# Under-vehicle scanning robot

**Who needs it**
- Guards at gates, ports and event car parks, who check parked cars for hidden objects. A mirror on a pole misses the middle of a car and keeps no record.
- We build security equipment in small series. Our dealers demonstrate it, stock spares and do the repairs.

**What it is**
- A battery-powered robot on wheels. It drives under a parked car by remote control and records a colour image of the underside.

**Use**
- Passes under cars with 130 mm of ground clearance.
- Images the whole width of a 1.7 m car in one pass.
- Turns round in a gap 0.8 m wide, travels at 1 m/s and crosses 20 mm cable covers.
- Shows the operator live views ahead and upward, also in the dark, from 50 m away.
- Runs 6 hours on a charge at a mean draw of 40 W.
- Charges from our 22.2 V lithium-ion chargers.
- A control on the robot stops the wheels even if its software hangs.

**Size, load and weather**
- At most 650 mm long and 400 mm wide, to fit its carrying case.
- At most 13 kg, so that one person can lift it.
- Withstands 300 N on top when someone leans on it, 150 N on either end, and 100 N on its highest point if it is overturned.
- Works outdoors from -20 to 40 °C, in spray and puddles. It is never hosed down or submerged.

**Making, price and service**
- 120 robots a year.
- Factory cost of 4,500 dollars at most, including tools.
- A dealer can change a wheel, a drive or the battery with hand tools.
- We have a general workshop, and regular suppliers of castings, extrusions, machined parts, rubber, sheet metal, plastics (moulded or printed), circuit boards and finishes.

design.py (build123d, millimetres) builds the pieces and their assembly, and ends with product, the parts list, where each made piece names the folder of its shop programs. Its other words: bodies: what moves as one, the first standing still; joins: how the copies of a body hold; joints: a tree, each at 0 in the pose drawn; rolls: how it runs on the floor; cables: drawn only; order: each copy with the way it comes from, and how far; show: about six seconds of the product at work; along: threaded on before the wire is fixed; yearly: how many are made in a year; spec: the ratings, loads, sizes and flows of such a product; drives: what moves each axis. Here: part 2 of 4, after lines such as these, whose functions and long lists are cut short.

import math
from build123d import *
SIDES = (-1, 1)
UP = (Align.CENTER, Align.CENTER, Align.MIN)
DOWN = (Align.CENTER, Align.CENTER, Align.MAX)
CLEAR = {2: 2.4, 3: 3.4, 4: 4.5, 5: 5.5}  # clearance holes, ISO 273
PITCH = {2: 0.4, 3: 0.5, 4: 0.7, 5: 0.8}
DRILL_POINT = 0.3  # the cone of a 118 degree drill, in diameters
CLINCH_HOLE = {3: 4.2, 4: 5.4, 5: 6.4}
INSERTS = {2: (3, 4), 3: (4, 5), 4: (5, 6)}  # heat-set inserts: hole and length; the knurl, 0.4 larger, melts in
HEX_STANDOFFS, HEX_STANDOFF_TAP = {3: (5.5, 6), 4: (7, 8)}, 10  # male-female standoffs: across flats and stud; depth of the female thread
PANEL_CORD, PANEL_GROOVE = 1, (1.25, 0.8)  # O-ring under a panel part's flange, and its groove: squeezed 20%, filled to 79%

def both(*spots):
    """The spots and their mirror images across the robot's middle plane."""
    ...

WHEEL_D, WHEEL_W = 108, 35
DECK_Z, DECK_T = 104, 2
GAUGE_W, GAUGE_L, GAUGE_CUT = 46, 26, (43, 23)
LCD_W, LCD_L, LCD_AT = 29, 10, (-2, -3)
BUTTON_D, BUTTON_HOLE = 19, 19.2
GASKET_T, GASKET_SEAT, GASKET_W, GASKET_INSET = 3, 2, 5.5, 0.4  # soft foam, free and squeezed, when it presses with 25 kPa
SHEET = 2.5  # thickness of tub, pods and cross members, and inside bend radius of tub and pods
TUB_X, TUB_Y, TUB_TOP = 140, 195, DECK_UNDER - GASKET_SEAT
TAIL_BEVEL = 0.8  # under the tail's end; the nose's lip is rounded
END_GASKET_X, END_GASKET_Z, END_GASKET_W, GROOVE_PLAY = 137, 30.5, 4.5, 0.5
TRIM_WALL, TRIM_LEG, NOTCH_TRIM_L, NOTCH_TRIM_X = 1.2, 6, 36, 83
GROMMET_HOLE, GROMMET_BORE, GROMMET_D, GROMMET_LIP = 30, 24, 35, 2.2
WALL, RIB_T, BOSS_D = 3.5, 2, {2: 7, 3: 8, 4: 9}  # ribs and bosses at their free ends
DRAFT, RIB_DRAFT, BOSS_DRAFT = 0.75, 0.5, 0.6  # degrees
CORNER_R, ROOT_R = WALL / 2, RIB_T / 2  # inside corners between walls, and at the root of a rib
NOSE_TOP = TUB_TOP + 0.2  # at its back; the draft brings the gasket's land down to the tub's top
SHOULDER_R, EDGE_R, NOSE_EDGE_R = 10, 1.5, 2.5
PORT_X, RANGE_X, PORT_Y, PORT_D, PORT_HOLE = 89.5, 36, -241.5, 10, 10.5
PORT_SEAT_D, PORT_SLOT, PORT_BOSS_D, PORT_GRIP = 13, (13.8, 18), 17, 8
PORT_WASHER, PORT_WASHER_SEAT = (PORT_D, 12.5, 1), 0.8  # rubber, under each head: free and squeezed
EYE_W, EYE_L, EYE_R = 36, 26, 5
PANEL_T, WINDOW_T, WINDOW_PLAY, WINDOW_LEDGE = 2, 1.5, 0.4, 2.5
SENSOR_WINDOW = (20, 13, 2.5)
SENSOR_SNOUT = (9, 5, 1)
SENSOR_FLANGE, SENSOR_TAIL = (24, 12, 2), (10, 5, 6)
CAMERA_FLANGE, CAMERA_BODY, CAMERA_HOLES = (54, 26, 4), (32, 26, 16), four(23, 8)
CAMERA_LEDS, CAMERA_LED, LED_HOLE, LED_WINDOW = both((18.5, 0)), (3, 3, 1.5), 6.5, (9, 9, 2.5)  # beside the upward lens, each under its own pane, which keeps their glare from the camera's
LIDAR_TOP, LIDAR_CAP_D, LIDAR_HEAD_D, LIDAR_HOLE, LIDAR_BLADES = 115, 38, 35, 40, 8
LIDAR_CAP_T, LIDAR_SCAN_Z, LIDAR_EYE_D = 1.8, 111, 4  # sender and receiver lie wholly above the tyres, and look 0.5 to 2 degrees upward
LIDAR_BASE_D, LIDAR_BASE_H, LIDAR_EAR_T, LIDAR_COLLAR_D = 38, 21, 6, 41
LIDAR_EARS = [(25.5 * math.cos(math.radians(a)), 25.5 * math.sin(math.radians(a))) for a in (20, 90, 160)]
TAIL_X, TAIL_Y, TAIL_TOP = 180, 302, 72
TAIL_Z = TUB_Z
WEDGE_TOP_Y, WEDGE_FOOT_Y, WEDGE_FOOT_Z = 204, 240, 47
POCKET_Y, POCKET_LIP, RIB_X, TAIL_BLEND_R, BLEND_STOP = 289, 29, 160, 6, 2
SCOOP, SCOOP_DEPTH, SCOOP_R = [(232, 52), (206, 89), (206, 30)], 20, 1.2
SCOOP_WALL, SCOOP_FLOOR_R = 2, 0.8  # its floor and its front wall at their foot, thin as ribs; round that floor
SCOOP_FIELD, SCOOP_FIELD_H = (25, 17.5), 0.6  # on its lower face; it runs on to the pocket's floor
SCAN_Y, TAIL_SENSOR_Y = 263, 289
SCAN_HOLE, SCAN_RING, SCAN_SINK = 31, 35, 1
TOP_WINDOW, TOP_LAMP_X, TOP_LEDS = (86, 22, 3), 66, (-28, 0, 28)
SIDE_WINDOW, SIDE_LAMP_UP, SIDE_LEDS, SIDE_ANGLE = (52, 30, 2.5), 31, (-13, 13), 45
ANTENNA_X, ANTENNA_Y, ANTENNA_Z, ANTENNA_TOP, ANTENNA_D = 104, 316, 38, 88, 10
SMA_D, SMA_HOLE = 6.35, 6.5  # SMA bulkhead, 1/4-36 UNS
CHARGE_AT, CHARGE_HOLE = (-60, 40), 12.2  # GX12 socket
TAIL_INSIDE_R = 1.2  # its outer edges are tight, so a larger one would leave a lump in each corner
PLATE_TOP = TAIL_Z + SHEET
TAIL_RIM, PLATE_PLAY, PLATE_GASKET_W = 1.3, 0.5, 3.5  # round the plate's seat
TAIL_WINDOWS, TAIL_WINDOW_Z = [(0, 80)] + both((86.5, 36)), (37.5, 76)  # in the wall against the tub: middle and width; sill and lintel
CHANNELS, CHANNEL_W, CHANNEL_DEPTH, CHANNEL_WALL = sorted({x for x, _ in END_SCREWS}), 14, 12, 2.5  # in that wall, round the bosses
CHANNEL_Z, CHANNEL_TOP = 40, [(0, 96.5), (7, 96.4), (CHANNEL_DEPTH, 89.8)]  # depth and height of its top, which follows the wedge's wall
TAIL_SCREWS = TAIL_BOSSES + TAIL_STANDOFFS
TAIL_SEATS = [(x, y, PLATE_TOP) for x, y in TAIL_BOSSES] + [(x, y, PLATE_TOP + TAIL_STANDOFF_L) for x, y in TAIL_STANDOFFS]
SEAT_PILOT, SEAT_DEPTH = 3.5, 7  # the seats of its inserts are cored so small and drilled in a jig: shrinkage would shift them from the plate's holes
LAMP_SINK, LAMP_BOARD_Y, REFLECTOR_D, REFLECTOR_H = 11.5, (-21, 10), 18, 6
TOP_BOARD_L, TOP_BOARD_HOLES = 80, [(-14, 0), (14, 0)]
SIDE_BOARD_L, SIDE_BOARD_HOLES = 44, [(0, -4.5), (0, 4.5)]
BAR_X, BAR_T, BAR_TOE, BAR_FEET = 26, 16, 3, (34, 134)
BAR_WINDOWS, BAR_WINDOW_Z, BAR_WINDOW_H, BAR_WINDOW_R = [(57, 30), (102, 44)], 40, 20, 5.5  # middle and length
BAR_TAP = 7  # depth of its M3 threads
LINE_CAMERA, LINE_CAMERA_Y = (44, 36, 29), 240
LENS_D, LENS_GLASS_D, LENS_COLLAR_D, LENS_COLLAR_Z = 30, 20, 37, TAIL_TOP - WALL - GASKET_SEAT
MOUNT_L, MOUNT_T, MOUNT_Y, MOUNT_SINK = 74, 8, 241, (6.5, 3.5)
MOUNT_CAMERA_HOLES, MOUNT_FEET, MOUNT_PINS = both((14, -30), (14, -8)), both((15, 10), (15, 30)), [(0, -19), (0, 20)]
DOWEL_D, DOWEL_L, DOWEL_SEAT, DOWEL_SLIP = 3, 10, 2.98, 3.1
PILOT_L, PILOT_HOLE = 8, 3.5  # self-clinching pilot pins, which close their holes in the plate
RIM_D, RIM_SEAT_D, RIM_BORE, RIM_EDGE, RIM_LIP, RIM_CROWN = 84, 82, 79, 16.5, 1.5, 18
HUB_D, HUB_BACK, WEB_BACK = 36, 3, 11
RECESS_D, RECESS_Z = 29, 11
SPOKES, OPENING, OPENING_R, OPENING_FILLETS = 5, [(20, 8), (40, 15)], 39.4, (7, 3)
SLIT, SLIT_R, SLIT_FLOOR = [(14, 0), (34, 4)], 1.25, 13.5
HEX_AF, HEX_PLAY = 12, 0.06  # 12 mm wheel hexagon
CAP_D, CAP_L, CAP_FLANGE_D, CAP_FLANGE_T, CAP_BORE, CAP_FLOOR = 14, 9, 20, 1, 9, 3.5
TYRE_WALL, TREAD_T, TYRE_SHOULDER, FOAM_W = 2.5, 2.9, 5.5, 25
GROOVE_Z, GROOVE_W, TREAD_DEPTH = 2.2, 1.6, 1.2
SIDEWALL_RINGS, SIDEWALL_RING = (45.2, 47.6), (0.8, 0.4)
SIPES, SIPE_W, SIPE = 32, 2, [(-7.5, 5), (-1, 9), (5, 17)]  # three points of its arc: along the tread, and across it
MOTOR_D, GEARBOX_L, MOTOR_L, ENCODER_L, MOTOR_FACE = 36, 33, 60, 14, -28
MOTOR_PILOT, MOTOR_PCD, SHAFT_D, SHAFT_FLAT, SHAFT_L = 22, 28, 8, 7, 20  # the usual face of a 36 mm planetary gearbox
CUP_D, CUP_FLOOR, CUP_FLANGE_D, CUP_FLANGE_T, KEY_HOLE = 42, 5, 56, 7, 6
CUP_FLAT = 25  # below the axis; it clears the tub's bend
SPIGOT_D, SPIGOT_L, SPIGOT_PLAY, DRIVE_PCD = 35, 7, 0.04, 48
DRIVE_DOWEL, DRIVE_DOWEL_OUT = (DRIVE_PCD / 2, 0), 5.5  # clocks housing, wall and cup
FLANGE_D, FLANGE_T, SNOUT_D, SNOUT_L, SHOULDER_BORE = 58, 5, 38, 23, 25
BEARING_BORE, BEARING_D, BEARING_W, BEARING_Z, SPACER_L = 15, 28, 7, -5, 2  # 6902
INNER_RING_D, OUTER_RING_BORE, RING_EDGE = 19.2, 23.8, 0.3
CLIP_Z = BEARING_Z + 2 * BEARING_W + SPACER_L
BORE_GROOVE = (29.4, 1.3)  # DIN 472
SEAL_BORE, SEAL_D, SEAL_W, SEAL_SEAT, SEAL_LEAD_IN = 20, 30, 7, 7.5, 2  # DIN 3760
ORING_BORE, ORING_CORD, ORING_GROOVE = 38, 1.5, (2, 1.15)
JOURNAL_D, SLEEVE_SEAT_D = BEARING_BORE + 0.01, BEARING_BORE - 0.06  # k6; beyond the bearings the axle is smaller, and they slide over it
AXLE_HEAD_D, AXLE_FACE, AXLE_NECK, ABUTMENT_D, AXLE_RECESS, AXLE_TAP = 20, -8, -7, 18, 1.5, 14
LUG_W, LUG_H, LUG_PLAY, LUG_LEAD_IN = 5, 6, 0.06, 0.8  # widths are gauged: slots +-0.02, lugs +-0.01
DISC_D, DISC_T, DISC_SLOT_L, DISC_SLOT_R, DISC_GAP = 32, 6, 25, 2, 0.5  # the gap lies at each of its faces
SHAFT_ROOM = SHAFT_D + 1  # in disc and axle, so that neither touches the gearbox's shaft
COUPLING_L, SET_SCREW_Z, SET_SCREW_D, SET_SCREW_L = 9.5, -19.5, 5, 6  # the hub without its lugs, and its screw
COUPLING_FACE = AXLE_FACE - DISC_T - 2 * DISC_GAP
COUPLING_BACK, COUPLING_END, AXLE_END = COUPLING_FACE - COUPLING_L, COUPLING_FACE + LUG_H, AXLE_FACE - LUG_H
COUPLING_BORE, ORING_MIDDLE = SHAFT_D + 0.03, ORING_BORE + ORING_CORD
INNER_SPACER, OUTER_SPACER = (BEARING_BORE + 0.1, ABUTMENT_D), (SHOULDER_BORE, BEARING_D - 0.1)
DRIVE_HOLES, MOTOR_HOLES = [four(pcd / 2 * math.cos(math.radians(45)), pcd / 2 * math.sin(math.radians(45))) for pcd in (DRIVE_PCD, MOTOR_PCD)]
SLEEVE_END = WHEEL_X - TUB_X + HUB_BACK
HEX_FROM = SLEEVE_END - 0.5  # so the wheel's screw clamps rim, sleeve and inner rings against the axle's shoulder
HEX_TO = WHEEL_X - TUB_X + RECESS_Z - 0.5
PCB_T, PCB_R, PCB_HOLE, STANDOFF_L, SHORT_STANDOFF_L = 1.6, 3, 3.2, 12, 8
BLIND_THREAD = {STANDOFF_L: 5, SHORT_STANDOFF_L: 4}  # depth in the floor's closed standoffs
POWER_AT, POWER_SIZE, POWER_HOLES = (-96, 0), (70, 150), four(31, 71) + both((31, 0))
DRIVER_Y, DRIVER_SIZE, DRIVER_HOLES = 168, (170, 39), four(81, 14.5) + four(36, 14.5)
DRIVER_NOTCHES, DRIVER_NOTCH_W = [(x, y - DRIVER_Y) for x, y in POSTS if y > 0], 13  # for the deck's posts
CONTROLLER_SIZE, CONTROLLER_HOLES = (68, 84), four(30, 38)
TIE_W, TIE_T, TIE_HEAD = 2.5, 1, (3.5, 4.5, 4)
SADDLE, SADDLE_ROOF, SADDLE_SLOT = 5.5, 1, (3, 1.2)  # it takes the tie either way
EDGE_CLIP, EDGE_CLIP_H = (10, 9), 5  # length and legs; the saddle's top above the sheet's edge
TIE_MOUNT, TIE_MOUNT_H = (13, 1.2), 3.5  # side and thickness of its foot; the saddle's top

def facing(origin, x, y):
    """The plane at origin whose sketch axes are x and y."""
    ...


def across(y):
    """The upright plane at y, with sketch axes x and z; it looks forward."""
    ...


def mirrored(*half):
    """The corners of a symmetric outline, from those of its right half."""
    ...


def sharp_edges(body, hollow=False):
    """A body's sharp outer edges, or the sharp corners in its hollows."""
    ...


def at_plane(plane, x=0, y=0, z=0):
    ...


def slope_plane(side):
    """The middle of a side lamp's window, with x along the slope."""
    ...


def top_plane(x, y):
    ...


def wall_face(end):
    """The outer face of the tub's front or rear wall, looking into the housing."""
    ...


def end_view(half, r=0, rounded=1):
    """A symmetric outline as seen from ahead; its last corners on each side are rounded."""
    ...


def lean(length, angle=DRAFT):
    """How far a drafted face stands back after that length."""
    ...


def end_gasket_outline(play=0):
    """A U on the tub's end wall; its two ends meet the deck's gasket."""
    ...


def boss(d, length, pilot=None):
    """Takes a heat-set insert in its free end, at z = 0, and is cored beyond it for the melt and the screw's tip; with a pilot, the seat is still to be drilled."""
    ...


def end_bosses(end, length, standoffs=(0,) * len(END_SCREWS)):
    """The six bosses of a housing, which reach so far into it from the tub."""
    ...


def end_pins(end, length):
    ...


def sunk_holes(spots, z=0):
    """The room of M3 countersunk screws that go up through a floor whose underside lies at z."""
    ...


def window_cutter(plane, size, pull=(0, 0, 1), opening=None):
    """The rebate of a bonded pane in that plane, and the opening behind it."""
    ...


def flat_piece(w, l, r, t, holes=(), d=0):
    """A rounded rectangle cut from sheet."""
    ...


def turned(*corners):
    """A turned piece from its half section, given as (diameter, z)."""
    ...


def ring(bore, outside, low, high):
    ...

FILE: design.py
def make_camera_window():
    return flat_piece(EYE_W, EYE_L, EYE_R, WINDOW_T)


# ======== Tail

def crossed(side_view, front_view):
    """The solid that has these two outlines."""
    with BuildPart() as body:
        with BuildSketch(Plane.YZ):
            Polygon(*side_view, align=None)
        extrude(amount=TAIL_X + 1, both=True)
        with BuildSketch(across(TAIL_Y + 1)):
            add(front_view)
        extrude(amount=TAIL_Y, mode=Mode.INTERSECT)
    return body.part


def softened(body, r):
    """Rounds the edges that don't lie in the underside."""
    with BuildPart() as soft:
        add(body)
        ends = [f for f in soft.faces() if abs(f.normal_at().Y) > 0.8]
        fillet([e for f in ends for e in f.edges() if e.center().Z > TAIL_Z + 0.1], r)
    return soft.part


def blended(box, wall, top):
    """Both, with the inside corner between them rounded; the blend stops short of the wall's rounded edges."""
    with BuildPart() as pair:
        add([box, wall])
        Box(2 * (TAIL_X - BLEND_STOP), 2 * TAIL_Y, top, align=UP, mode=Mode.INTERSECT)
        fillet(sharp_edges(pair.part, hollow=True), CORNER_R)
    return pair.part


def tail_body(inset):
    """A wedge behind the wheels, a low box with sloping flanks and a rib across the end; with an inset, the room inside."""
    low, top = TAIL_Z - inset, TAIL_TOP - inset
    slope = math.tan(math.radians(SIDE_ANGLE))
    lip = POCKET_LIP - inset / math.cos(math.radians(SIDE_ANGLE)) + inset * slope
    ramp = inset * 1.2  # the wall across the wedge's slope, measured along y
    upright = lambda at, way, z, angle=DRAFT: (at + way * (inset + lean(z - TAIL_Z, angle)), z)
    flank, rear = lambda z: upright(TAIL_X, -1, z), lambda z, short=0: upright(TAIL_Y - short, -1, z)
    front = lambda z: upright(TUB_Y, 1, z, RIB_DRAFT) if inset else (TUB_Y, z)
    wedge = crossed([front(low), (WEDGE_FOOT_Y - ramp + lean(WEDGE_FOOT_Z - low), low), (WEDGE_FOOT_Y - ramp, WEDGE_FOOT_Z), (WEDGE_TOP_Y - ramp, TUB_TOP), front(TUB_TOP)],
                    end_view([flank(low), flank(TUB_TOP - inset)], SHOULDER_R - inset))
    box = crossed([(TUB_Y + 2 * WALL, low), rear(low, EDGE_R), rear(top, EDGE_R), (TUB_Y + 2 * WALL, top)],
                  end_view([flank(low), flank(lip), (TAIL_X - inset - (top - lip) / slope, top)], TAIL_BLEND_R - inset))
    rib = crossed([upright(POCKET_Y, 1, low), rear(low), rear(top), upright(POCKET_Y, 1, top)],
                  end_view([flank(low), flank(WEDGE_FOOT_Z - inset / 2), (RIB_X - inset / 2, top)], TAIL_BLEND_R - inset, 2))
    wedge, rib = [softened(wall, TAIL_INSIDE_R if inset else EDGE_R) for wall in (wedge, rib)]
    with BuildPart() as body:
        add([wedge, box, rib])
        if not inset:
            add([blended(box, wedge, TUB_TOP), blended(box, rib, TAIL_TOP - BLEND_STOP)])
            with BuildSketch(Plane.YZ):
                Polygon((TAIL_Y - TAIL_BEVEL, TAIL_Z), (TAIL_Y, TAIL_Z), (TAIL_Y, TAIL_Z + TAIL_BEVEL), align=None)
            extrude(amount=TAIL_X, both=True, mode=Mode.SUBTRACT)
    return body.part


def tail_foot(inset):
    """The tail's underside, so far inside its edge."""
    with BuildSketch() as foot:
        with Locations((0, (TUB_Y + TAIL_Y) / 2)):
            RectangleRounded(2 * (TAIL_X - inset), TAIL_Y - TUB_Y - 2 * inset, EDGE_R)
    return foot.sketch


def scoop(side, reach=0):
    """The three-cornered pocket in a flank; the slide that forms it goes on outward by reach."""
    high, _, low = [Vector(side * (TAIL_X - SCOOP_DEPTH), y, z) for y, z in SCOOP]
    lower_face = facing((high + low) / 2, side * (high - low).normalized(), (-side, 0, 0))
    with BuildPart() as hollow:
        with BuildSketch(Plane.YZ.offset(side * TAIL_X)) as outline:
            Polygon(*SCOOP, align=None)
            fillet(outline.vertices(), SCOOP_R)
        extrude(amount=SCOOP_DEPTH, dir=(-side, 0, 0), taper=RIB_DRAFT)
        floor, *_, mouth = hollow.faces().sort_by(Axis.X, reverse=side < 0)
        fillet(floor.edges(), SCOOP_FLOOR_R)
        if reach:
            extrude(mouth, amount=reach)
        with BuildSketch(lower_face):
            RectangleRounded(SCOOP_FIELD[0], 2 * SCOOP_FIELD[1], 2)
        extrude(amount=SCOOP_FIELD_H, both=True, mode=Mode.SUBTRACT)
    return hollow.part


def tail_room():
    """The room inside, open below. The wall's foot presses on the plate's gasket; the plate itself seats on bosses and standoffs."""
    seat, (high, _, low) = PLATE_TOP + GASKET_SEAT, [Vector(*corner) for corner in SCOOP]
    rise, wall = (high.Y - low.Y) / (high.X - low.X), SCOOP_WALL
    under = lambda y: (y, high.Y - WALL * math.hypot(1, rise) + (y - high.X) * rise)
    with BuildSketch() as flanks:  # the walls round both scoops, seen from ahead
        add(end_view([(TAIL_X, seat), (TAIL_X, TUB_TOP)]))
        add(end_view([(TAIL_X - SCOOP_DEPTH - wall - lean(z - seat, RIB_DRAFT), z) for z in (seat, TUB_TOP)]), mode=Mode.SUBTRACT)
    with BuildPart() as room:
        add(tail_body(WALL))
        add(crossed([(low.X - wall, seat), (low.X + 2, seat), under(WEDGE_FOOT_Y), (WEDGE_FOOT_Y, TUB_TOP), (low.X - wall - lean(TUB_TOP - seat, RIB_DRAFT), TUB_TOP)], flanks.sketch),
            mode=Mode.SUBTRACT)
        with BuildSketch(Plane.XY.offset(CHANNEL_Z - CHANNEL_WALL)):
            with Locations(*[(x, TUB_Y) for x in CHANNELS]):
                RectangleRounded(CHANNEL_W + 2 * CHANNEL_WALL, 2 * (CHANNEL_DEPTH + CHANNEL_WALL), CHANNEL_WALL)
        extrude(amount=TUB_TOP - CHANNEL_Z, taper=-RIB_DRAFT, mode=Mode.SUBTRACT)
        fillet([e for e in sharp_edges(room.part) if e.center().Z > seat + 1], ROOT_R)
        with BuildSketch(Plane.XY.offset(TAIL_Z)):
            add(tail_foot(TAIL_RIM))
        extrude(amount=seat - TAIL_Z, taper=DRAFT)
        add([Pos(x, y, z) * boss(3, TAIL_TOP - z, SEAT_PILOT) for x, y, z in TAIL_SEATS], mode=Mode.SUBTRACT)
    return room.part


def tail_channel(x):
    """A hollow in the wall against the tub, which keeps that wall thin round the bosses."""
    with BuildPart() as channel:
        with BuildSketch(Plane.YZ.offset(x)):
            Polygon(*[(TUB_Y + depth, z) for depth, z in CHANNEL_TOP + [(CHANNEL_DEPTH, CHANNEL_Z + lean(CHANNEL_DEPTH)), (0, CHANNEL_Z)]], align=None)
        extrude(amount=CHANNEL_W, both=True)
        with BuildSketch(at_plane(wall_face(1), -x)):
            Rectangle(CHANNEL_W, 2 * TUB_TOP)
        extrude(amount=CHANNEL_DEPTH + 1, taper=DRAFT, mode=Mode.INTERSECT)
        fillet([e for e in channel.edges() if e.center().Y > TUB_Y + 1], CHANNEL_WALL / 2)
    return channel.part


def tail_skin():
    """The solid tail with all that is sunk into it: the windows, the scoops, and toward the tub the gasket's groove, the cable ways and the bosses' channels."""
    face, (sill, lintel) = wall_face(1), TAIL_WINDOW_Z
    with BuildPart() as skin:
        add(tail_body(0))
        add(window_cutter(top_plane(0, TAIL_SENSOR_Y), SENSOR_WINDOW, opening=SENSOR_SNOUT), mode=Mode.SUBTRACT)
        with Locations(top_plane(0, SCAN_Y)):  # the melt enters in the middle of this recess, which is drilled out for the lens
            Hole(SCAN_RING / 2, SCAN_SINK)
        for side in SIDES:
            add([scoop(side), window_cutter(top_plane(side * TOP_LAMP_X, SCAN_Y), TOP_WINDOW), window_cutter(slope_plane(side), SIDE_WINDOW)], mode=Mode.SUBTRACT)
        with BuildSketch(face):
            add(end_gasket_outline(GROOVE_PLAY))
        extrude(amount=GASKET_SEAT, mode=Mode.SUBTRACT)
        with BuildSketch(face):
            for x, w in TAIL_WINDOWS:
                with Locations((x, sill)):
                    RectangleRounded(w, lintel - sill, 3, align=(Align.CENTER, Align.MIN))
        extrude(amount=WALL + 1, taper=DRAFT, mode=Mode.SUBTRACT)
        add([tail_channel(x) for x in CHANNELS], mode=Mode.SUBTRACT)
        add(end_bosses(1, CHANNEL_DEPTH) + end_pins(1, CHANNEL_DEPTH))
    return skin.part


def back_wall(x, z):
    """A spot on the inner face of the tail's end wall, looking out."""
    return Plane((x, TAIL_Y - WALL - lean(z - TAIL_Z), z), x_dir=(-1, 0, 0), z_dir=(0, 1, lean(1)))


BACK_HOLES = [(back_wall(side * ANTENNA_X, ANTENNA_Z), SMA_HOLE) for side in SIDES] + [(back_wall(*CHARGE_AT), CHARGE_HOLE)]


def rear_moulding():
    with BuildPart() as tail:
        add(tail_skin())
        add(tail_room(), mode=Mode.SUBTRACT)
    return tail.part


def make_rear_housing():
    seat_d = INSERTS[3][0]
    with BuildPart() as tail:
        add(rear_moulding())
        with Locations(top_plane(0, SCAN_Y)):
            Hole(SCAN_HOLE / 2, WALL + 1)
        with Locations(*TAIL_SEATS):
            add(turned((0, 0), (seat_d, 0), (seat_d, SEAT_DEPTH), (0, SEAT_DEPTH + DRILL_POINT * seat_d)), mode=Mode.SUBTRACT)
        for spot, d in BACK_HOLES:
            with Locations(spot):
                Cylinder(d / 2, 3 * WALL, mode=Mode.SUBTRACT)
    return tail.part


PLATE_PINS, MOUNT_SCREWS = [[(x, y + MOUNT_Y) for x, y in spots] for spots in (MOUNT_PINS, MOUNT_FEET)]
BAR_SCREWS = both(*[(x, SCAN_Y) for x in BAR_FEET])


def make_tail_plate():
    """Closes the tail from below, and is the bench for camera and lamps."""
    with BuildPart() as plate:
        extrude(tail_foot(TAIL_RIM + PLATE_PLAY), amount=SHEET)
        add(sunk_holes(TAIL_SCREWS + BAR_SCREWS + MOUNT_SCREWS), mode=Mode.SUBTRACT)
        with Locations(*PLATE_PINS):
            Hole(PILOT_HOLE / 2)
    return plate.part


def make_tail_gasket():
    """Sticks round the plate's edge; the housing's wall squeezes it by a third."""
    with BuildPart() as gasket:
        with BuildSketch():
            add(tail_foot(TAIL_RIM + PLATE_PLAY))
            add(tail_foot(TAIL_RIM + PLATE_PLAY + PLATE_GASKET_W), mode=Mode.SUBTRACT)
        extrude(amount=GASKET_T)
    return gasket.part


def bar_seats():
    """Where the top and the side lamp board lie on the heat bar."""
    home = Pos(0, -SCAN_Y, -PLATE_TOP)
    return [Plane(home * seat.offset(-LAMP_SINK).location) for seat in (top_plane(TOP_LAMP_X, SCAN_Y), slope_plane(1))]


def bar_outline():
    top, side = bar_seats()
    slope_x = lambda z: side.origin.X + (side.origin.Z - z) / math.tan(math.radians(SIDE_ANGLE))
    with BuildSketch() as outline:
        Polygon((BAR_X, 0), (slope_x(BAR_TOE), 0), (slope_x(BAR_TOE), BAR_TOE), (slope_x(top.origin.Z), top.origin.Z), (BAR_X, top.origin.Z), align=None)
        for x, length in BAR_WINDOWS:  # cable ways
            with Locations((x, BAR_WINDOW_Z - PLATE_TOP)):
                RectangleRounded(length, BAR_WINDOW_H, BAR_WINDOW_R, mode=Mode.SUBTRACT)
    return outline.sketch


def bar_holes():
    """The mouths of the heat bar's M3 threads, with z out of the metal."""
    top, side = bar_seats()
    return [at_plane(top, *spot) for spot in TOP_BOARD_HOLES] + [at_plane(side, *spot) for spot in SIDE_BOARD_HOLES] + [Plane((x, 0, 0), z_dir=(0, 0, -1)) for x in BAR_FEET]


def make_heat_bar():
    with BuildPart() as bar:
        with BuildSketch(Plane.XZ):
            add(bar_outline())
        extrude(amount=BAR_T / 2, both=True)
        with Locations(*bar_holes()):
            Hole(1.5, BAR_TAP)
    return bar.part


def make_camera_mount():
    with BuildPart() as mount:
        add(flat_piece(LINE_CAMERA[0], MOUNT_L, 4, MOUNT_T, MOUNT_FEET, 3))
        with Locations(*MOUNT_PINS):
            Hole(DOWEL_SLIP / 2)
        with Locations(*[Location((x, y, 0), (180, 0, 0)) for x, y in MOUNT_CAMERA_HOLES]):
            CounterBoreHole(CLEAR[3] / 2, MOUNT_SINK[0] / 2, MOUNT_SINK[1])
    return mount.part


def make_lens_seal():
    return ring(LENS_D, LENS_COLLAR_D, 0, GASKET_T)


def make_top_window():
    return flat_piece(*TOP_WINDOW, WINDOW_T)


def make_side_window():
    return flat_piece(*SIDE_WINDOW, WINDOW_T)


# ======== Wheel

def rim_section():
    """The bore from the back, and the crowned face with its recess from the front."""
    return ([(RIM_BORE + 1, -RIM_EDGE), (RIM_BORE, 0.5 - RIM_EDGE), (RIM_BORE, HUB_BACK)], [(RIM_D, RIM_EDGE), (RECESS_D, RIM_CROWN), (RECESS_D, RECESS_Z)])


def rim_opening():
    """One of the five openings between the spokes, lying along x."""
    (r0, w0), (r1, w1) = OPENING
    with BuildSketch() as opening:
        Polygon((r0, -w0), (r1, -w1), (r1, w1), (r0, w0), align=None)
        Circle(OPENING_R, mode=Mode.INTERSECT)
        fillet(opening.vertices().group_by(Axis.X)[0], OPENING_FILLETS[0])
        fillet([v for v in opening.vertices() if v.X > (r0 + r1) / 2 and abs(v.Y) > w0], OPENING_FILLETS[1])
    return opening.sketch


def rim_slit():
    """The wedge that parts a spoke in two."""
    (r0, _), (r1, w1) = SLIT
    with BuildSketch() as slit:
        Polygon((r0, 0), (r1, -w1), (r1, w1), align=None)
        fillet(slit.vertices(), SLIT_R)
    return slit.sketch


def make_rim():
    bore, face = rim_section()
    with BuildPart() as rim:
        add(turned((0, HUB_BACK), *reversed(bore), (RIM_D, -RIM_EDGE), *face, (0, RECESS_Z)))
        add(ring(RIM_SEAT_D, RIM_D + 1, RIM_LIP - RIM_EDGE, RIM_EDGE - RIM_LIP), mode=Mode.SUBTRACT)  # the tyre's seat
        add(ring(HUB_D, RIM_BORE, HUB_BACK, WEB_BACK), mode=Mode.SUBTRACT)
        with BuildSketch(Plane.XY.offset(WEB_BACK)):
            with PolarLocations(0, SPOKES, 180 / SPOKES):
                add(rim_opening())
        extrude(amount=RIM_CROWN, mode=Mode.SUBTRACT)
        with BuildSketch(Plane.XY.offset(SLIT_FLOOR)):
            with PolarLocations(0, SPOKES):
                add(rim_slit())
        extrude(amount=RIM_CROWN, mode=Mode.SUBTRACT)
        with BuildSketch():
            RegularPolygon(HEX_AF / 2, 6, major_radius=False)
        extrude(amount=RIM_CROWN, mode=Mode.SUBTRACT)
    return rim.part


def cap_section():
    return [(CAP_D - 1, CAP_L), (CAP_D, CAP_L - 0.5), (CAP_D, CAP_FLANGE_T), (CAP_FLANGE_D, CAP_FLANGE_T), (CAP_FLANGE_D, 0)]


def make_hub_boss():
    with BuildPart() as boss:
        add(turned((0, CAP_L), *cap_section(), (0, 0)))
        with Locations((0, 0, CAP_L)):
            CounterBoreHole(CLEAR[5] / 2, CAP_BORE / 2, CAP_L - CAP_FLOOR)
    return boss.part

def tyre_outside():
    """The tyre's outer half section, from the bead seat outward, with its two running grooves and two rings in each sidewall."""
    seat, lip, bead, half, top = RIM_SEAT_D / 2, RIM_D / 2 + 0.2, RIM_EDGE - RIM_LIP, WHEEL_W / 2, WHEEL_D / 2
    with BuildSketch() as section:
        Polygon((seat, -bead), (lip, -bead), (lip + 1.5, -half), (top, -half), (top, half), (lip + 1.5, half), (lip, bead), (seat, bead), align=None)
        fillet(section.vertices().group_by(Axis.X)[-1], TYRE_SHOULDER)
        with Locations((top, -GROOVE_Z), (top, GROOVE_Z)):
            Rectangle(2 * TREAD_DEPTH, GROOVE_W, mode=Mode.SUBTRACT)
        with Locations(*[(r, side * half) for r in SIDEWALL_RINGS for side in SIDES]):
            Rectangle(SIDEWALL_RING[0], 2 * SIDEWALL_RING[1], mode=Mode.SUBTRACT)
    return section.sketch


def tyre_inside():
    seat, half, top = RIM_SEAT_D / 2, WHEEL_W / 2 - TYRE_WALL, WHEEL_D / 2 - TREAD_T
    with BuildSketch() as section:
        Polygon((seat, -FOAM_W / 2), (seat + 2.5, -FOAM_W / 2), (seat + 5, -half), (top, -half), (top, half), (seat + 5, half), (seat + 2.5, FOAM_W / 2), (seat, FOAM_W / 2), align=None)
        fillet(section.vertices().group_by(Axis.X)[-1], TYRE_SHOULDER - TYRE_WALL - 0.5)
    return section.sketch


def tyre_arrow():
    """The room of one arrow-shaped pair of cross grooves."""
    with BuildPart() as arrow:
        with BuildSketch(Plane.YZ.offset(WHEEL_D / 2 - TREAD_DEPTH)):
            for side in SIDES:
                with BuildLine(mode=Mode.PRIVATE) as middle:
                    ThreePointArc(*[(along, side * off) for along, off in SIPE])
                SlotArc(middle.edges()[0], SIPE_W)
        extrude(amount=2 * TREAD_DEPTH)
    return arrow.part


def make_tyre():
    with BuildPart() as tyre:
        with BuildSketch(Plane.XZ):
            add(tyre_outside())
            add(tyre_inside(), mode=Mode.SUBTRACT)
        revolve(axis=Axis.Z)
        with PolarLocations(0, SIPES):
            add(tyre_arrow(), clean=False, mode=Mode.SUBTRACT)
    return tyre.part


def make_tyre_foam():
    return ring(RIM_SEAT_D, WHEEL_D - 2 * TREAD_T, -FOAM_W / 2, FOAM_W / 2)


# ======== Wheel drive

def housing_section():
    """The spigot from the inner end; the snout and the bore from the outer end."""
    pilot, seal_z = SPIGOT_D - SPIGOT_PLAY, SNOUT_L - SEAL_SEAT
    spigot = [(pilot - 1, -SPIGOT_L), (pilot, 0.5 - SPIGOT_L), (pilot, 0), (FLANGE_D, 0)]
    snout = [(SNOUT_D - 1, SNOUT_L), (SNOUT_D, SNOUT_L - 0.5), (SNOUT_D, FLANGE_T), (FLANGE_D - 1, FLANGE_T), (FLANGE_D, FLANGE_T - 0.5)]
    bore = [(SEAL_D + 0.6, SNOUT_L), (SEAL_D, SNOUT_L - 0.8), (SEAL_D, seal_z), (BEARING_D + 0.8, seal_z), (BEARING_D, seal_z - 0.4), (BEARING_D, BEARING_Z),
            (SHOULDER_BORE, BEARING_Z), (SHOULDER_BORE, -SPIGOT_L)]
    return spigot, snout, bore


def make_bearing_housing():
    spigot, snout, bore = housing_section()
    with BuildPart() as housing:
        add(turned(*spigot, *reversed(snout), *bore))
        add(ring(SHOULDER_BORE, BORE_GROOVE[0], CLIP_Z, CLIP_Z + BORE_GROOVE[1]), mode=Mode.SUBTRACT)
        add(ring(ORING_MIDDLE - ORING_GROOVE[0], ORING_MIDDLE + ORING_GROOVE[0], 0, ORING_GROOVE[1]), mode=Mode.SUBTRACT)
        with Locations(*DRIVE_HOLES):
            Hole(CLEAR[4] / 2)
        with Locations(DRIVE_DOWEL):
            Hole(DOWEL_SEAT / 2)
    return housing.part


def cup_section():
    """The barrel from the motor's end; the bore from the flange's end."""
    pilot, floor, neck = MOTOR_PILOT + 0.05, MOTOR_FACE + CUP_FLOOR, -SHEET - CUP_FLANGE_T
    barrel = [(CUP_D - 1, MOTOR_FACE), (CUP_D, MOTOR_FACE + 0.5), (CUP_D, neck), (CUP_FLANGE_D - 1, neck), (CUP_FLANGE_D, neck + 0.5)]
    flange = [(CUP_FLANGE_D - 1, -SHEET), (CUP_FLANGE_D, -SHEET - 0.5)]
    bore = [(SPIGOT_D + 1, -SHEET), (SPIGOT_D, -SHEET - 0.5), (SPIGOT_D, floor), (pilot, floor), (pilot, MOTOR_FACE + 0.5)]
    return barrel, flange, bore, [(pilot + 1, MOTOR_FACE), bore[-1]]


def make_motor_cup():
    barrel, flange, bore, lead_in = cup_section()
    with BuildPart() as cup:
        add(turned(*barrel, *reversed(flange), *bore, lead_in[0]))
        with Locations(*DRIVE_HOLES):
            Hole(2)
        with Locations(*MOTOR_HOLES):
            Hole(CLEAR[3] / 2)
        with Locations(DRIVE_DOWEL):
            Hole(DOWEL_SLIP / 2)
        with Locations((-CUP_FLAT, 0, 0)):
            Box(CUP_FLANGE_D, CUP_FLANGE_D, -MOTOR_FACE, align=(Align.MAX, Align.CENTER, Align.MAX), mode=Mode.SUBTRACT)
        with BuildSketch(Plane.YZ):  # the key reaches the set screw through here
            with Locations((0, SET_SCREW_Z)):
                Circle(KEY_HOLE / 2)
        extrude(amount=CUP_D, mode=Mode.SUBTRACT)
    return cup.part


def axle_section():
    """Hexagon blank, sleeve's seat, journal and abutment from the wheel's end; the head from the motor's end."""
    blank = HEX_AF + 2
    journal = [(HEX_AF - 0.4, HEX_TO), (blank, HEX_TO - 1.2), (blank, HEX_FROM), (SLEEVE_SEAT_D - 0.5, HEX_FROM), (SLEEVE_SEAT_D, HEX_FROM - 0.8), (SLEEVE_SEAT_D, CLIP_Z),
               (JOURNAL_D, CLIP_Z - RING_EDGE), (JOURNAL_D, BEARING_Z), (ABUTMENT_D, BEARING_Z), (ABUTMENT_D, AXLE_NECK + 1), (AXLE_HEAD_D, AXLE_NECK)]
    return journal, [(AXLE_HEAD_D - 1, AXLE_END), (AXLE_HEAD_D, AXLE_END + 0.5)]


def axle_hexagon():
    with BuildSketch() as hexagon:
        RegularPolygon((HEX_AF - HEX_PLAY) / 2, 6, major_radius=False)
    return hexagon.sketch


def beside_lugs(root):
    """What is milled from a round end to leave two lugs, which stand on that plane and lie along its x."""
    flank = (LUG_W - LUG_PLAY) / 2
    with BuildPart() as cheeks:
        with BuildSketch(facing(root.origin, root.y_dir, root.z_dir)):
            Rectangle(2 * AXLE_HEAD_D, LUG_H, align=(Align.CENTER, Align.MIN))
            Polygon(*mirrored((flank, 0), (flank, LUG_H - LUG_LEAD_IN), (flank - LUG_LEAD_IN, LUG_H)), align=None, mode=Mode.SUBTRACT)
        extrude(amount=AXLE_HEAD_D, both=True)
    return cheeks.part


def make_axle():
    journal, head = axle_section()
    with BuildPart() as axle:
        add(turned((0, HEX_TO), *journal, *reversed(head), (0, AXLE_END)))
        with BuildSketch(Plane.XY.offset(HEX_FROM)):
            Circle(AXLE_HEAD_D / 2)
            add(axle_hexagon(), mode=Mode.SUBTRACT)
        extrude(amount=HEX_TO - HEX_FROM, mode=Mode.SUBTRACT)
        with Locations((0, 0, HEX_TO)):
            Hole(2.5, AXLE_TAP)
        with Locations(Location((0, 0, AXLE_END), (180, 0, 0))):
            CounterSinkHole(SHAFT_ROOM / 2, SHAFT_ROOM / 2 + 0.3, LUG_H + AXLE_RECESS, 90)
        add(beside_lugs(Plane((0, 0, AXLE_FACE), x_dir=(0, 1, 0), z_dir=(0, 0, -1))), mode=Mode.SUBTRACT)
    return axle.part


def coupling_section():
    """The chamfers at the gearbox's end and at the lugs' end."""
    return [[(AXLE_HEAD_D - 1, end), (AXLE_HEAD_D, end + inward * 0.5)] for end, inward in ((COUPLING_BACK, 1), (COUPLING_END, -1))]


def make_coupling_hub():
    """Fast on the gearbox's shaft: the set screw bears on the flat."""
    back, front = coupling_section()
    with BuildPart() as hub:
        add(turned((0, COUPLING_BACK), *back, *reversed(front), (0, COUPLING_END)))
        with Locations(Location((0, 0, COUPLING_BACK), (180, 0, 0))):
            CounterSinkHole(COUPLING_BORE / 2, COUPLING_BORE / 2 + 0.5, COUPLING_L + LUG_H, 90)
        add(beside_lugs(Plane.XY.offset(COUPLING_FACE)), mode=Mode.SUBTRACT)
        with BuildSketch(Plane.YZ):
            with Locations((0, SET_SCREW_Z)):
                Circle(SET_SCREW_D / 2)
        extrude(amount=AXLE_HEAD_D, mode=Mode.SUBTRACT)
    return hub.part


def disc_slots():
    with BuildSketch() as slots:
        RectangleRounded(DISC_SLOT_L, LUG_W, DISC_SLOT_R)
        RectangleRounded(LUG_W, DISC_SLOT_L, DISC_SLOT_R)
    return slots.sketch


def make_coupling_disc():
    """It passes on the torque, and slides dry on both pairs of lugs, so that the axle and the gearbox's shaft each run in their own bearings."""
    with BuildPart() as disc:
        Cylinder(DISC_D / 2, DISC_T, align=UP)
        Hole(SHAFT_ROOM / 2)
        extrude(disc_slots(), amount=DISC_T, mode=Mode.SUBTRACT)
    return disc.part


def sleeve_section(track=SEAL_BORE):
    """The seal's lead-in from the wheel's end; from the other end the neck, which passes the circlip and bears on the inner ring; the bore's chamfer."""
    lead_in = [(SEAL_BORE - SEAL_LEAD_IN, SLEEVE_END), (track, SLEEVE_END - SEAL_LEAD_IN * (1 + (track - SEAL_BORE) / 2))]
    neck = [(ABUTMENT_D, CLIP_Z), (ABUTMENT_D, CLIP_Z + 2), (track, CLIP_Z + 2 + (track - ABUTMENT_D) / 2)]
    return lead_in, neck, [(BEARING_BORE + 0.8, CLIP_Z), (BEARING_BORE, CLIP_Z + 0.4)]


def make_seal_sleeve():
    """The seal's hardened and ground track. It goes on after the bearings, so nothing but the seal's lip passes over it."""
    lead_in, neck, chamfer = sleeve_section()
    return turned(*neck, *reversed(lead_in), (BEARING_BORE, SLEEVE_END), *reversed(chamfer))


def make_inner_spacer():
    return ring(*INNER_SPACER, 0, SPACER_L)


def make_outer_spacer():
    return ring(*OUTER_SPACER, 0, SPACER_L)


# ======== Circuit boards, bare

def make_power_board():
    return flat_piece(*POWER_SIZE, PCB_R, PCB_T, POWER_HOLES, PCB_HOLE)


def make_driver_board():
    with BuildPart() as board:
        add(flat_piece(*DRIVER_SIZE, PCB_R, PCB_T, DRIVER_HOLES, PCB_HOLE))
        with BuildSketch():
            with Locations(*DRIVER_NOTCHES):
                Circle(DRIVER_NOTCH_W / 2)
                Rectangle(DRIVER_NOTCH_W, DRIVER_NOTCH_W, align=(Align.CENTER, Align.MIN))
        extrude(amount=PCB_T, mode=Mode.SUBTRACT)
    return board.part


def make_controller_board():
    return flat_piece(*CONTROLLER_SIZE, PCB_R, PCB_T, CONTROLLER_HOLES, PCB_HOLE)


def lamp_board(length, holes):
    """The LEDs stand along x; sockets and resistors lie in a strip in front of them."""
    with BuildPart() as board:
        with BuildSketch():
            with Locations((0, sum(LAMP_BOARD_Y) / 2)):
                RectangleRounded(length, LAMP_BOARD_Y[1] - LAMP_BOARD_Y[0], PCB_R)
            with Locations(*holes):
                Circle(PCB_HOLE / 2, mode=Mode.SUBTRACT)
        extrude(amount=PCB_T)
    return board.part


def make_top_lamp_board():
    return lamp_board(TOP_BOARD_L, TOP_BOARD_HOLES)


def make_side_lamp_board():
    return lamp_board(SIDE_BOARD_L, SIDE_BOARD_HOLES)


# ======== Standard parts

def socket_screw(d, length, head):
    """head: its half section from the bearing face upward, as (diameter, z)."""
    top = head[-1][1]
    with BuildPart() as screw:
        add(turned((0, -length), (0.76 * d, -length), (d, 0.12 * d - length), (d, head[0][1]), *head, (0, top)))
        with BuildSketch(Plane.XY.offset(top)):
            RegularPolygon({2: 1.3, 3: 2, 4: 2.5, 5: 4}[d] / 2, 6, major_radius=False)
        extrude(amount=-0.4 * d, mode=Mode.SUBTRACT)
    return screw.part


def make_cap_screw(d, length):  # ISO 4762
    head = {2: 3.8, 3: 5.5, 4: 7, 5: 8.5}[d]
    return socket_screw(d, length, [(head, 0), (head, 0.9 * d), (0.9 * head, d)])


def make_button_screw(d, length):  # ISO 7380
    return socket_screw(d, length, [(1.9 * d, 0), (1.9 * d, 0.08 * d), (1.7 * d, 0.23 * d), (1.3 * d, 0.43 * d), (0.8 * d, 0.55 * d)])


def make_countersunk_screw(d, length):  # ISO 10642
    return socket_screw(d, length, [(d + 0.01, -0.62 * d), (2.24 * d, 0)])


def make_set_screw():  # ISO 4026
    d, l = SET_SCREW_D, SET_SCREW_L
    with BuildPart() as screw:
        add(turned((0, -l), (0.76 * d, -l), (d, 0.12 * d - l), (d, 0), (0, 0)))
        with BuildSketch():
            RegularPolygon(d / 4, 6, major_radius=False)
        extrude(amount=-2.3, mode=Mode.SUBTRACT)
    return screw.part


def make_clinch_nut(d):
    body, high = {3: (6.3, 1.5), 4: (7.9, 2), 5: (8.7, 2)}[d]
    return turned((d, -0.9), (CLINCH_HOLE[d], -0.9), (CLINCH_HOLE[d], 0), (body, 0), (body, high), (d, high))


def make_standoff(length):
    return ring(3, CLINCH_HOLE[3], 0, length)


def make_blind_standoff(length):
    """Closed toward the road. Its head lies flush in the sheet"""
    floor = length - BLIND_THREAD[length]
    return turned((0, 0), (CLINCH_HOLE[3], 0), (CLINCH_HOLE[3], length), (3, length), (3, floor), (0, floor))


def make_clinch_stud():  # M4 x 12
    return turned((0, 0), (4, 0), (4, 11.5), (3.1, 12), (0, 12))


FLANGE_NUT_H = 4.6


def make_flange_nut():
    """M4; the teeth under its flange are left out"""
    with BuildPart() as nut:
        add(panel_nut(4, 7, 0, FLANGE_NUT_H))
        add(turned((4, 0), (10, 0), (10, 0.8), (7, 1.5), (7, FLANGE_NUT_H), (4, FLANGE_NUT_H)))
    return nut.part


def make_insert(d):
    bore, length = INSERTS[d]
    return ring(d, bore, -length, 0)


def make_dowel():  # ISO 2338
    return turned((0, 0), (DOWEL_D - 0.6, 0), (DOWEL_D, 0.3), (DOWEL_D, DOWEL_L - 0.3), (DOWEL_D - 0.6, DOWEL_L), (0, DOWEL_L))


def make_weld_stud():  # ISO 13918 PT, M4 x 10
    return turned((0, 0), (5.5, 0), (5.5, 0.75), (5, 1), (3.5, 1), (3.5, 2), (4, 2), (4, 9.6), (3.2, 10), (0, 10))


def make_pilot_pin():
    """Its knurl and its head are pressed flush into the sheet; they are drawn as a tight shank"""
    shank = PILOT_HOLE + 0.04
    return turned((0, 0), (shank, 0), (shank, SHEET), (DOWEL_D, SHEET), (DOWEL_D, PILOT_L - 1.5), (DOWEL_D - 1, PILOT_L), (0, PILOT_L))


def make_hex_standoff(d, length):
    """The hexagon stands on z = 0, and the stud points down."""
    (across_flats, stud), neck, undercut = HEX_STANDOFFS[d], d - 1.3 * PITCH[d], 1.5 * PITCH[d]
    with BuildPart() as standoff:
        with BuildSketch():
            RegularPolygon(across_flats / 2, 6, major_radius=False)
        extrude(amount=length)
        add(turned((0, 0), (neck, 0), (neck, -undercut), (d, -undercut), (d, 0.4 - stud), (d - 0.8, -stud), (0, -stud)))
        with Locations((0, 0, length)):
            Hole(d / 2, HEX_STANDOFF_TAP)
    return standoff.part


def saddle(height):
    """The block that a tie is threaded through; its top lies on z = 0."""
    with BuildPart() as block:
        Box(SADDLE, SADDLE, height, align=DOWN)
        with Locations((0, 0, -SADDLE_ROOF)):
            Box(SADDLE, *SADDLE_SLOT, align=DOWN, mode=Mode.SUBTRACT)
            Box(SADDLE_SLOT[0], SADDLE, SADDLE_SLOT[1], align=DOWN, mode=Mode.SUBTRACT)
    return block.part


def make_edge_clip():
    """The sheet's edge lies along x, on z = 0. The steel claws in its slot are left out"""
    length, leg = EDGE_CLIP
    with BuildPart() as clip:
        with Locations((0, 0, -leg)):
            Box(length, SADDLE, leg + 1.5, align=UP)
        Box(length, SHEET, leg, align=DOWN, mode=Mode.SUBTRACT)
        with Locations((0, 0, EDGE_CLIP_H)):
            add(saddle(EDGE_CLIP_H))
    return clip.part


def make_tie_mount():
    side, t = TIE_MOUNT
    with BuildPart() as mount:
        add(flat_piece(side, side, 1, t))
        with Locations((0, 0, TIE_MOUNT_H)):
            add(saddle(TIE_MOUNT_H))
    return mount.part


def make_cable_tie(bundle):
    """Closed round a saddle's roof, whose top lies on z = 0, and round leads that run along y; its tail is cut off."""
    r, foot = bundle / 2, SADDLE / 2 + 0.1
    with BuildSketch() as inside:
        with BuildLine():
            CenterArc((0, r), r, 0, 360)
            Polyline(*mirrored((foot, 0), (foot, -SADDLE_ROOF)), close=True)
        make_hull()
    with BuildPart() as tie:
        with BuildSketch(Plane.XZ):
            add(inside.sketch)
            offset(amount=TIE_T)
        extrude(amount=TIE_W / 2, both=True)
        with Locations((max(r, foot), 0, r)):
            Box(*TIE_HEAD, align=(Align.MIN, Align.CENTER, Align.CENTER))
        extrude(Plane.XZ * inside.sketch, amount=TIE_W, both=True, mode=Mode.SUBTRACT)
    return tie.part


def make_edge_trim(length):
    """The sheet's edge lies along x, on z = 0."""
    half = SHEET / 2
    with BuildPart() as trim:
        with BuildSketch(Plane.YZ) as section:
            Polygon(*mirrored((half, 0), (half, -TRIM_LEG), (half + TRIM_WALL, -TRIM_LEG), (half + TRIM_WALL, TRIM_WALL)), align=None)
            fillet(section.vertices().group_by(Axis.Y)[-1], TRIM_WALL)
        extrude(amount=length / 2, both=True)
    return trim.part


def make_grommet():
    with BuildPart() as grommet:
        with Locations((0, 0, GROMMET_LIP / 2), (0, 0, -SHEET - GROMMET_LIP / 2)):
            Cylinder(GROMMET_D / 2, GROMMET_LIP)
        fillet(grommet.edges(), 0.9)
        Cylinder(GROMMET_HOLE / 2, SHEET, align=DOWN)
        Hole(GROMMET_BORE / 2)
    return grommet.part


def make_bearing_inner_ring():
    d, e, w = BEARING_BORE, RING_EDGE, BEARING_W
    return turned((d, e), (d + 2 * e, 0), (INNER_RING_D, 0), (INNER_RING_D, w), (d + 2 * e, w), (d, w - e))


def make_bearing_outer_ring():
    """With its balls and seals, which stand back from the ring's faces."""
    gap, d, e, w = INNER_RING_D + 0.2, BEARING_D, RING_EDGE, BEARING_W
    return turned((gap, e), (OUTER_RING_BORE, e), (OUTER_RING_BORE, 0), (d - 2 * e, 0), (d, e), (d, w - e), (d - 2 * e, w), (OUTER_RING_BORE, w), (OUTER_RING_BORE, w - e), (gap, w - e))


def make_bore_circlip():  # DIN 472, 28 x 1.2
    outer, band, gap = BORE_GROOVE[0] / 2, 2.9, 5.4
    with BuildPart() as clip:
        with BuildSketch():
            Circle(outer)
            with Locations((0, -0.2 * band)):
                Circle(outer - 0.8 * band, mode=Mode.SUBTRACT)
            with Locations(*both((4.7, -11.4))):
                Circle(2.1)
                Circle(1, mode=Mode.SUBTRACT)
            Circle(outer, mode=Mode.INTERSECT)
            Rectangle(gap, 2 * outer, align=(Align.CENTER, Align.MAX), mode=Mode.SUBTRACT)
        extrude(amount=1.2)
    return clip.part


def make_shaft_seal():
    """Type AS: the air side lies on z = 0, with the dust lip; the sprung lip faces +z."""
    d, o, w = SEAL_BORE, SEAL_D, SEAL_W
    return turned((o - 1, 0), (o, 0.7), (o, w - 0.7), (o - 1, w), (o - 2.4, w), (o - 3, w - 0.4), (o - 3, 2), (d + 4, 2), (d + 3.4, 3), (d + 4.8, 4.2), (d + 4.8, 5.2), (d + 3.8, 6.6),
                  (d + 2.8, 6.6), (d, 5), (d + 2.4, 2), (d + 2.4, 1.3), (d, 0.7), (d, 0.3), (d + 2.6, 0))


def make_o_ring(bore, cord):
    with BuildPart() as o_ring:
        Torus((bore + cord) / 2, cord / 2)
    return o_ring.part


def panel_groove(bore, way):
    """The room of an O-ring in a flange whose face lies on z = 0, and whose metal lies that way from it."""
    wide, deep = PANEL_GROOVE
    return ring(bore, bore + 2 * wide, 0, way * deep)


def panel_nut(thread, across_flats, low, high):
    with BuildPart() as nut:
        with BuildSketch(Plane.XY.offset(low)):
            RegularPolygon(across_flats / 2, 6, major_radius=False)
            Circle(thread / 2 + 0.03, mode=Mode.SUBTRACT)
        extrude(amount=high - low)
    return nut.part


# ======== Bought units

MOTOR_TAIL = -GEARBOX_L - MOTOR_L - ENCODER_L
MOTOR_SOCKETS = [(MOTOR_D / 2 + 2, 0, MOTOR_TAIL + z) for z in (17, 7)]  # phases; Hall sensors and encoder
MOTOR_TAP = 7


def make_gearbox():
    """The mounting face lies on z = 0."""
    d = MOTOR_D
    with BuildPart() as box:
        add(turned((0, -GEARBOX_L), (d, -GEARBOX_L), (d, 2 - GEARBOX_L), (d - 0.8, 2.3 - GEARBOX_L), (d, 2.6 - GEARBOX_L), (d, -8.6), (d - 0.8, -8.3), (d, -8), (d, -0.4), (d - 0.8, 0),
                   (MOTOR_PILOT, 0), (MOTOR_PILOT, 2.5), (SHAFT_D + 0.1, 2.5), (SHAFT_D + 0.1, -MOTOR_TAP), (0, -MOTOR_TAP)))
        with Locations(*MOTOR_HOLES):
            Hole(1.5, MOTOR_TAP)
    return box.part


def make_motor():
    end = -GEARBOX_L - MOTOR_L
    with BuildPart() as motor:
        add(turned((0, MOTOR_TAIL), (MOTOR_D - 6, MOTOR_TAIL), (MOTOR_D - 4, MOTOR_TAIL + 1), (MOTOR_D - 4, end), (MOTOR_D - 2, end), (MOTOR_D - 0.2, end + 1),
                   (MOTOR_D - 0.2, -GEARBOX_L), (0, -GEARBOX_L)))  # encoder cap and motor can
        with Locations(*MOTOR_SOCKETS):
            Box(7, 16, 5.5, align=(Align.MAX, Align.CENTER, Align.CENTER))
    return motor.part


def make_motor_shaft():
    with BuildPart() as shaft:
        add(turned((0, -MOTOR_TAP), (SHAFT_D, -MOTOR_TAP), (SHAFT_D, SHAFT_L - 0.4), (SHAFT_D - 0.8, SHAFT_L), (0, SHAFT_L)))
        with Locations((SHAFT_FLAT - SHAFT_D / 2, 0, SHAFT_L)):
            Box(SHAFT_D, SHAFT_D, 15, align=(Align.MIN, Align.CENTER, Align.MAX), mode=Mode.SUBTRACT)
    return shaft.part


LIDAR_SPINDLE = (6, 8)


def make_lidar_base():
    """The origin lies in the plane of the nose's top."""
    with BuildPart() as base:
        Cylinder(LIDAR_BASE_D / 2, LIDAR_BASE_H, align=DOWN)
        with BuildSketch(Plane.XY.offset(-WALL)):
            for x, y in LIDAR_EARS:
                SlotCenterToCenter(math.hypot(x, y) * 2, 8, rotation=math.degrees(math.atan2(y, x)))
            Rectangle(3 * LIDAR_BASE_D, LIDAR_BASE_D, align=(Align.CENTER, Align.MAX), mode=Mode.SUBTRACT)
            with Locations(*LIDAR_EARS):
                Circle(3 / 2, mode=Mode.SUBTRACT)
        extrude(amount=-LIDAR_EAR_T)
        with Locations((0, LIDAR_BASE_D / 2, 2.5 - LIDAR_BASE_H)):
            Box(9, 4, 4)  # socket
        Hole(LIDAR_SPINDLE[0] / 2 + 0.03, LIDAR_SPINDLE[1])
    return base.part


def make_lidar_head():
    top, (pin, deep) = LIDAR_TOP - NOSE_TOP, LIDAR_SPINDLE
    cap = top - LIDAR_CAP_T
    with BuildPart() as head:
        add(turned((0, -deep), (pin, -deep), (pin, 0.5), (LIDAR_HEAD_D, 0.5), (LIDAR_HEAD_D, cap), (LIDAR_CAP_D, cap), (LIDAR_CAP_D, top - 0.6), (LIDAR_CAP_D - 1.2, top), (0, top)))
        with BuildSketch(mode=Mode.PRIVATE) as blade:
            with BuildLine():
                ThreePointArc((4, 3.5), (10.5, 2.4), (15.5, -2))
                ThreePointArc((15.5, -2), (10, -0.2), (4, -1.5))
                Line((4, -1.5), (4, 3.5))
            make_face()
        with BuildSketch(Plane.XY.offset(top)):  # the swirl in the cap
            Circle(7)
            with PolarLocations(0, LIDAR_BLADES):
                add(blade.sketch)
            Circle(3, mode=Mode.SUBTRACT)
            Circle(1.2)
        extrude(amount=-0.8, mode=Mode.SUBTRACT)
        with BuildSketch(across(-LIDAR_HEAD_D / 2)):  # sender and receiver
            with Locations(*both((6, LIDAR_SCAN_Z - NOSE_TOP))):
                Circle(LIDAR_EYE_D / 2)
        extrude(amount=-4, mode=Mode.SUBTRACT)
    return head.part


def make_camera_module(lens, reach, leds=()):
    """The flange's face lies on z = 0, and the lens looks along +z."""
    with BuildPart() as camera:
        Box(*CAMERA_FLANGE, align=DOWN)
        Box(*CAMERA_BODY, align=DOWN)
        if leds:
            with Locations(*leds):
                Box(*CAMERA_LED, align=UP)
        add(turned((0, 0), (lens, 0), (lens, reach), (lens - 2, reach), (5, reach - 0.9), (3, reach - 0.3), (0, reach - 0.2)))
        with Locations(*CAMERA_HOLES):
            Hole(CLEAR[2] / 2)
    return camera.part


def make_reflective_switch():
    """The origin lies on the flange that is bonded to the wall."""
    with BuildPart() as switch:
        Box(*SENSOR_FLANGE, align=DOWN)
        Box(*SENSOR_TAIL, align=DOWN)
        add(flat_piece(*SENSOR_SNOUT, WALL))
        with Locations(*[(x, 0, WALL) for x in (-2.2, 2.2)]):  # sender and receiver, each in its own well
            Hole(1.6, 1)
    return switch.part


PORT_L, PORT_LENS_D, PORT_HEAD_D, PORT_HEAD_H = 22, 6.5, 12, 1.8


def make_port_bezel():
    return turned((0, -PORT_L), (PORT_D - 0.8, -PORT_L), (PORT_D, 0.4 - PORT_L), (PORT_D, 0), (PORT_HEAD_D, 0), (PORT_HEAD_D, PORT_HEAD_H - 0.6), (PORT_HEAD_D - 1.2, PORT_HEAD_H),
                  (PORT_LENS_D, PORT_HEAD_H), (PORT_LENS_D, -2), (0, -2))


def make_port_lens():
    with BuildPart() as lens:
        with Locations((0, 0, -2)):
            Cylinder(PORT_LENS_D / 2, PORT_HEAD_H + 2.4, align=UP)
        fillet(lens.edges().group_by(Axis.Z)[-1], 1.2)
    return lens.part


def make_port_washer():
    """As cut; the nut squeezes it by a fifth."""
    bore, outside, t = PORT_WASHER
    return ring(bore, outside, -t, 0)


def make_port_nut():
    return panel_nut(PORT_D, 13, -PORT_GRIP - 2, -PORT_GRIP)


BUTTON_FACE_D, BUTTON_HEAD_D, BUTTON_HEAD_H, BUTTON_TRAVEL, BUTTON_THREAD_L, BUTTON_DEPTH = 14.5, 22, 2, 2.5, 16, 34
BUTTON_LATCHED = 1.5  # it stays in so far while the robot is on


def make_button_body():
    """Sealed in front and potted behind, where its lead leaves on the axis."""
    well, top = BUTTON_FACE_D + 0.2, BUTTON_HEAD_H
    with BuildPart() as body:
        add(turned((0, -BUTTON_DEPTH), (BUTTON_D - 2, -BUTTON_DEPTH), (BUTTON_D - 2, -BUTTON_THREAD_L), (BUTTON_D, -BUTTON_THREAD_L), (BUTTON_D, 0), (BUTTON_HEAD_D, 0),
                   (BUTTON_HEAD_D, top - 0.8), (BUTTON_HEAD_D - 1.6, top), (17, top), (17, top - 0.3), (well, top - 0.3), (well, -0.6 - BUTTON_TRAVEL), (0, -0.6 - BUTTON_TRAVEL)))
        add(panel_groove(BUTTON_D, 1), mode=Mode.SUBTRACT)
    return body.part


def make_button_face():
    top = BUTTON_HEAD_H + 0.3
    return turned((0, -0.5), (BUTTON_FACE_D, -0.5), (BUTTON_FACE_D, top - 0.25), (BUTTON_FACE_D - 0.5, top), (0, top))


def make_button_nut():
    return panel_nut(BUTTON_D, 22, -DECK_T - 3, -DECK_T)


GAUGE_BEZEL_T, GAUGE_FRAME, GAUGE_FACE_SINK, GAUGE_DEPTH = 1.2, 2, 0.4, 14


def make_gauge_case():
    """The origin lies on the deck; a sprung tongue at each end snaps under the sheet."""
    end = GAUGE_CUT[0] / 2
    with BuildPart() as case:
        add(flat_piece(GAUGE_W, GAUGE_L, 2, GAUGE_BEZEL_T))
        with BuildSketch(Plane.XY.offset(GAUGE_BEZEL_T)):  # the face lies inside a raised frame
            RectangleRounded(GAUGE_W - 2 * GAUGE_FRAME, GAUGE_L - 2 * GAUGE_FRAME, 1)
        extrude(amount=-GAUGE_FACE_SINK, mode=Mode.SUBTRACT)
        with BuildSketch():
            RectangleRounded(*GAUGE_CUT, 1)
        extrude(amount=-GAUGE_DEPTH)
        with BuildSketch(Plane.XZ):
            for side in SIDES:
                Polygon((side * end, -DECK_T), (side * (end + 0.7), -DECK_T), (side * end, -DECK_T - 4), align=None)
        extrude(amount=4, both=True)
        with Locations(*[(side * (end - 1.8), 0, -0.5) for side in SIDES]):
            Box(1.6, 10, GAUGE_DEPTH - 2.5, align=DOWN, mode=Mode.SUBTRACT)
        with Locations((*LCD_AT, GAUGE_BEZEL_T)):
            Box(LCD_W, LCD_L, 1.6, align=DOWN, mode=Mode.SUBTRACT)
    return case.part


def make_gauge_display():
    with BuildPart() as display:
        with Locations((*LCD_AT, GAUGE_BEZEL_T - 1.6)):
            Box(LCD_W, LCD_L, 1, align=UP)
    return display.part


GX_THREAD, GX_FRONT, GX_BACK, GX_FLANGE, GX_BORE = 12, 9.5, 6.5, (16, 2), 9.6  # GX12 socket; z = 0 is the panel's back
GX_PINS, GX_PIN_D, GX_PIN_L, GX_CUP, GX_PANEL, GX_NUT_AF, GX_NUT_T = both((2.7, 0)), 1, 17.5, 3.5, 2, 14, 2


def make_gx_shell():
    d, (flange, t) = GX_THREAD, GX_FLANGE
    with BuildPart() as shell:
        add(turned((GX_BORE, -GX_BACK), (d, -GX_BACK), (d, -t), (flange, -t), (flange, 0), (d, 0), (d, GX_FRONT - 0.4), (d - 0.8, GX_FRONT), (GX_BORE, GX_FRONT)))
        add(panel_groove(d, -1), mode=Mode.SUBTRACT)
        with Locations((0, GX_BORE / 2, 0)):  # the slot for the plug's key
            Box(2.2, 1.2, GX_FRONT, align=UP, mode=Mode.SUBTRACT)
    return shell.part


def make_gx_insert():
    with BuildPart() as insert:
        with Locations((0, 0, -GX_BACK)):
            Cylinder(GX_BORE / 2 - 0.03, GX_BACK + 1, align=UP)
        with Locations(*GX_PINS):
            Hole(GX_PIN_D / 2 + 0.03)
    return insert.part


def make_gx_pins():
    with BuildPart() as pins:
        with Locations(*[(x, y, -GX_BACK - GX_CUP) for x, y in GX_PINS]):
            Cylinder(GX_PIN_D / 2, GX_PIN_L, align=UP)
            Cylinder(0.3, GX_CUP - 0.5, align=UP, mode=Mode.SUBTRACT)  # solder cups
        chamfer(pins.faces().group_by(Axis.Z)[-1].edges(), 0.2)
    return pins.part


def make_gx_nut():
    return panel_nut(GX_THREAD, GX_NUT_AF, GX_PANEL, GX_PANEL + GX_NUT_T)


GX_CAP_FROM = WALL + GX_NUT_T + 0.3


def make_gx_cap():
    """Screws on until its gasket meets the socket's mouth."""
    d, top = GX_THREAD + 3, GX_FRONT + 2
    return turned((GX_THREAD, GX_CAP_FROM), (d, GX_CAP_FROM), (d, top - 0.8), (d - 1.6, top), (0, top), (0, GX_FRONT), (GX_THREAD, GX_FRONT))


SMA_FRONT, SMA_BACK, SMA_NUT_T, SMA_FLANGE_AF, SMA_RING = 11, 8, 2, 11, 7
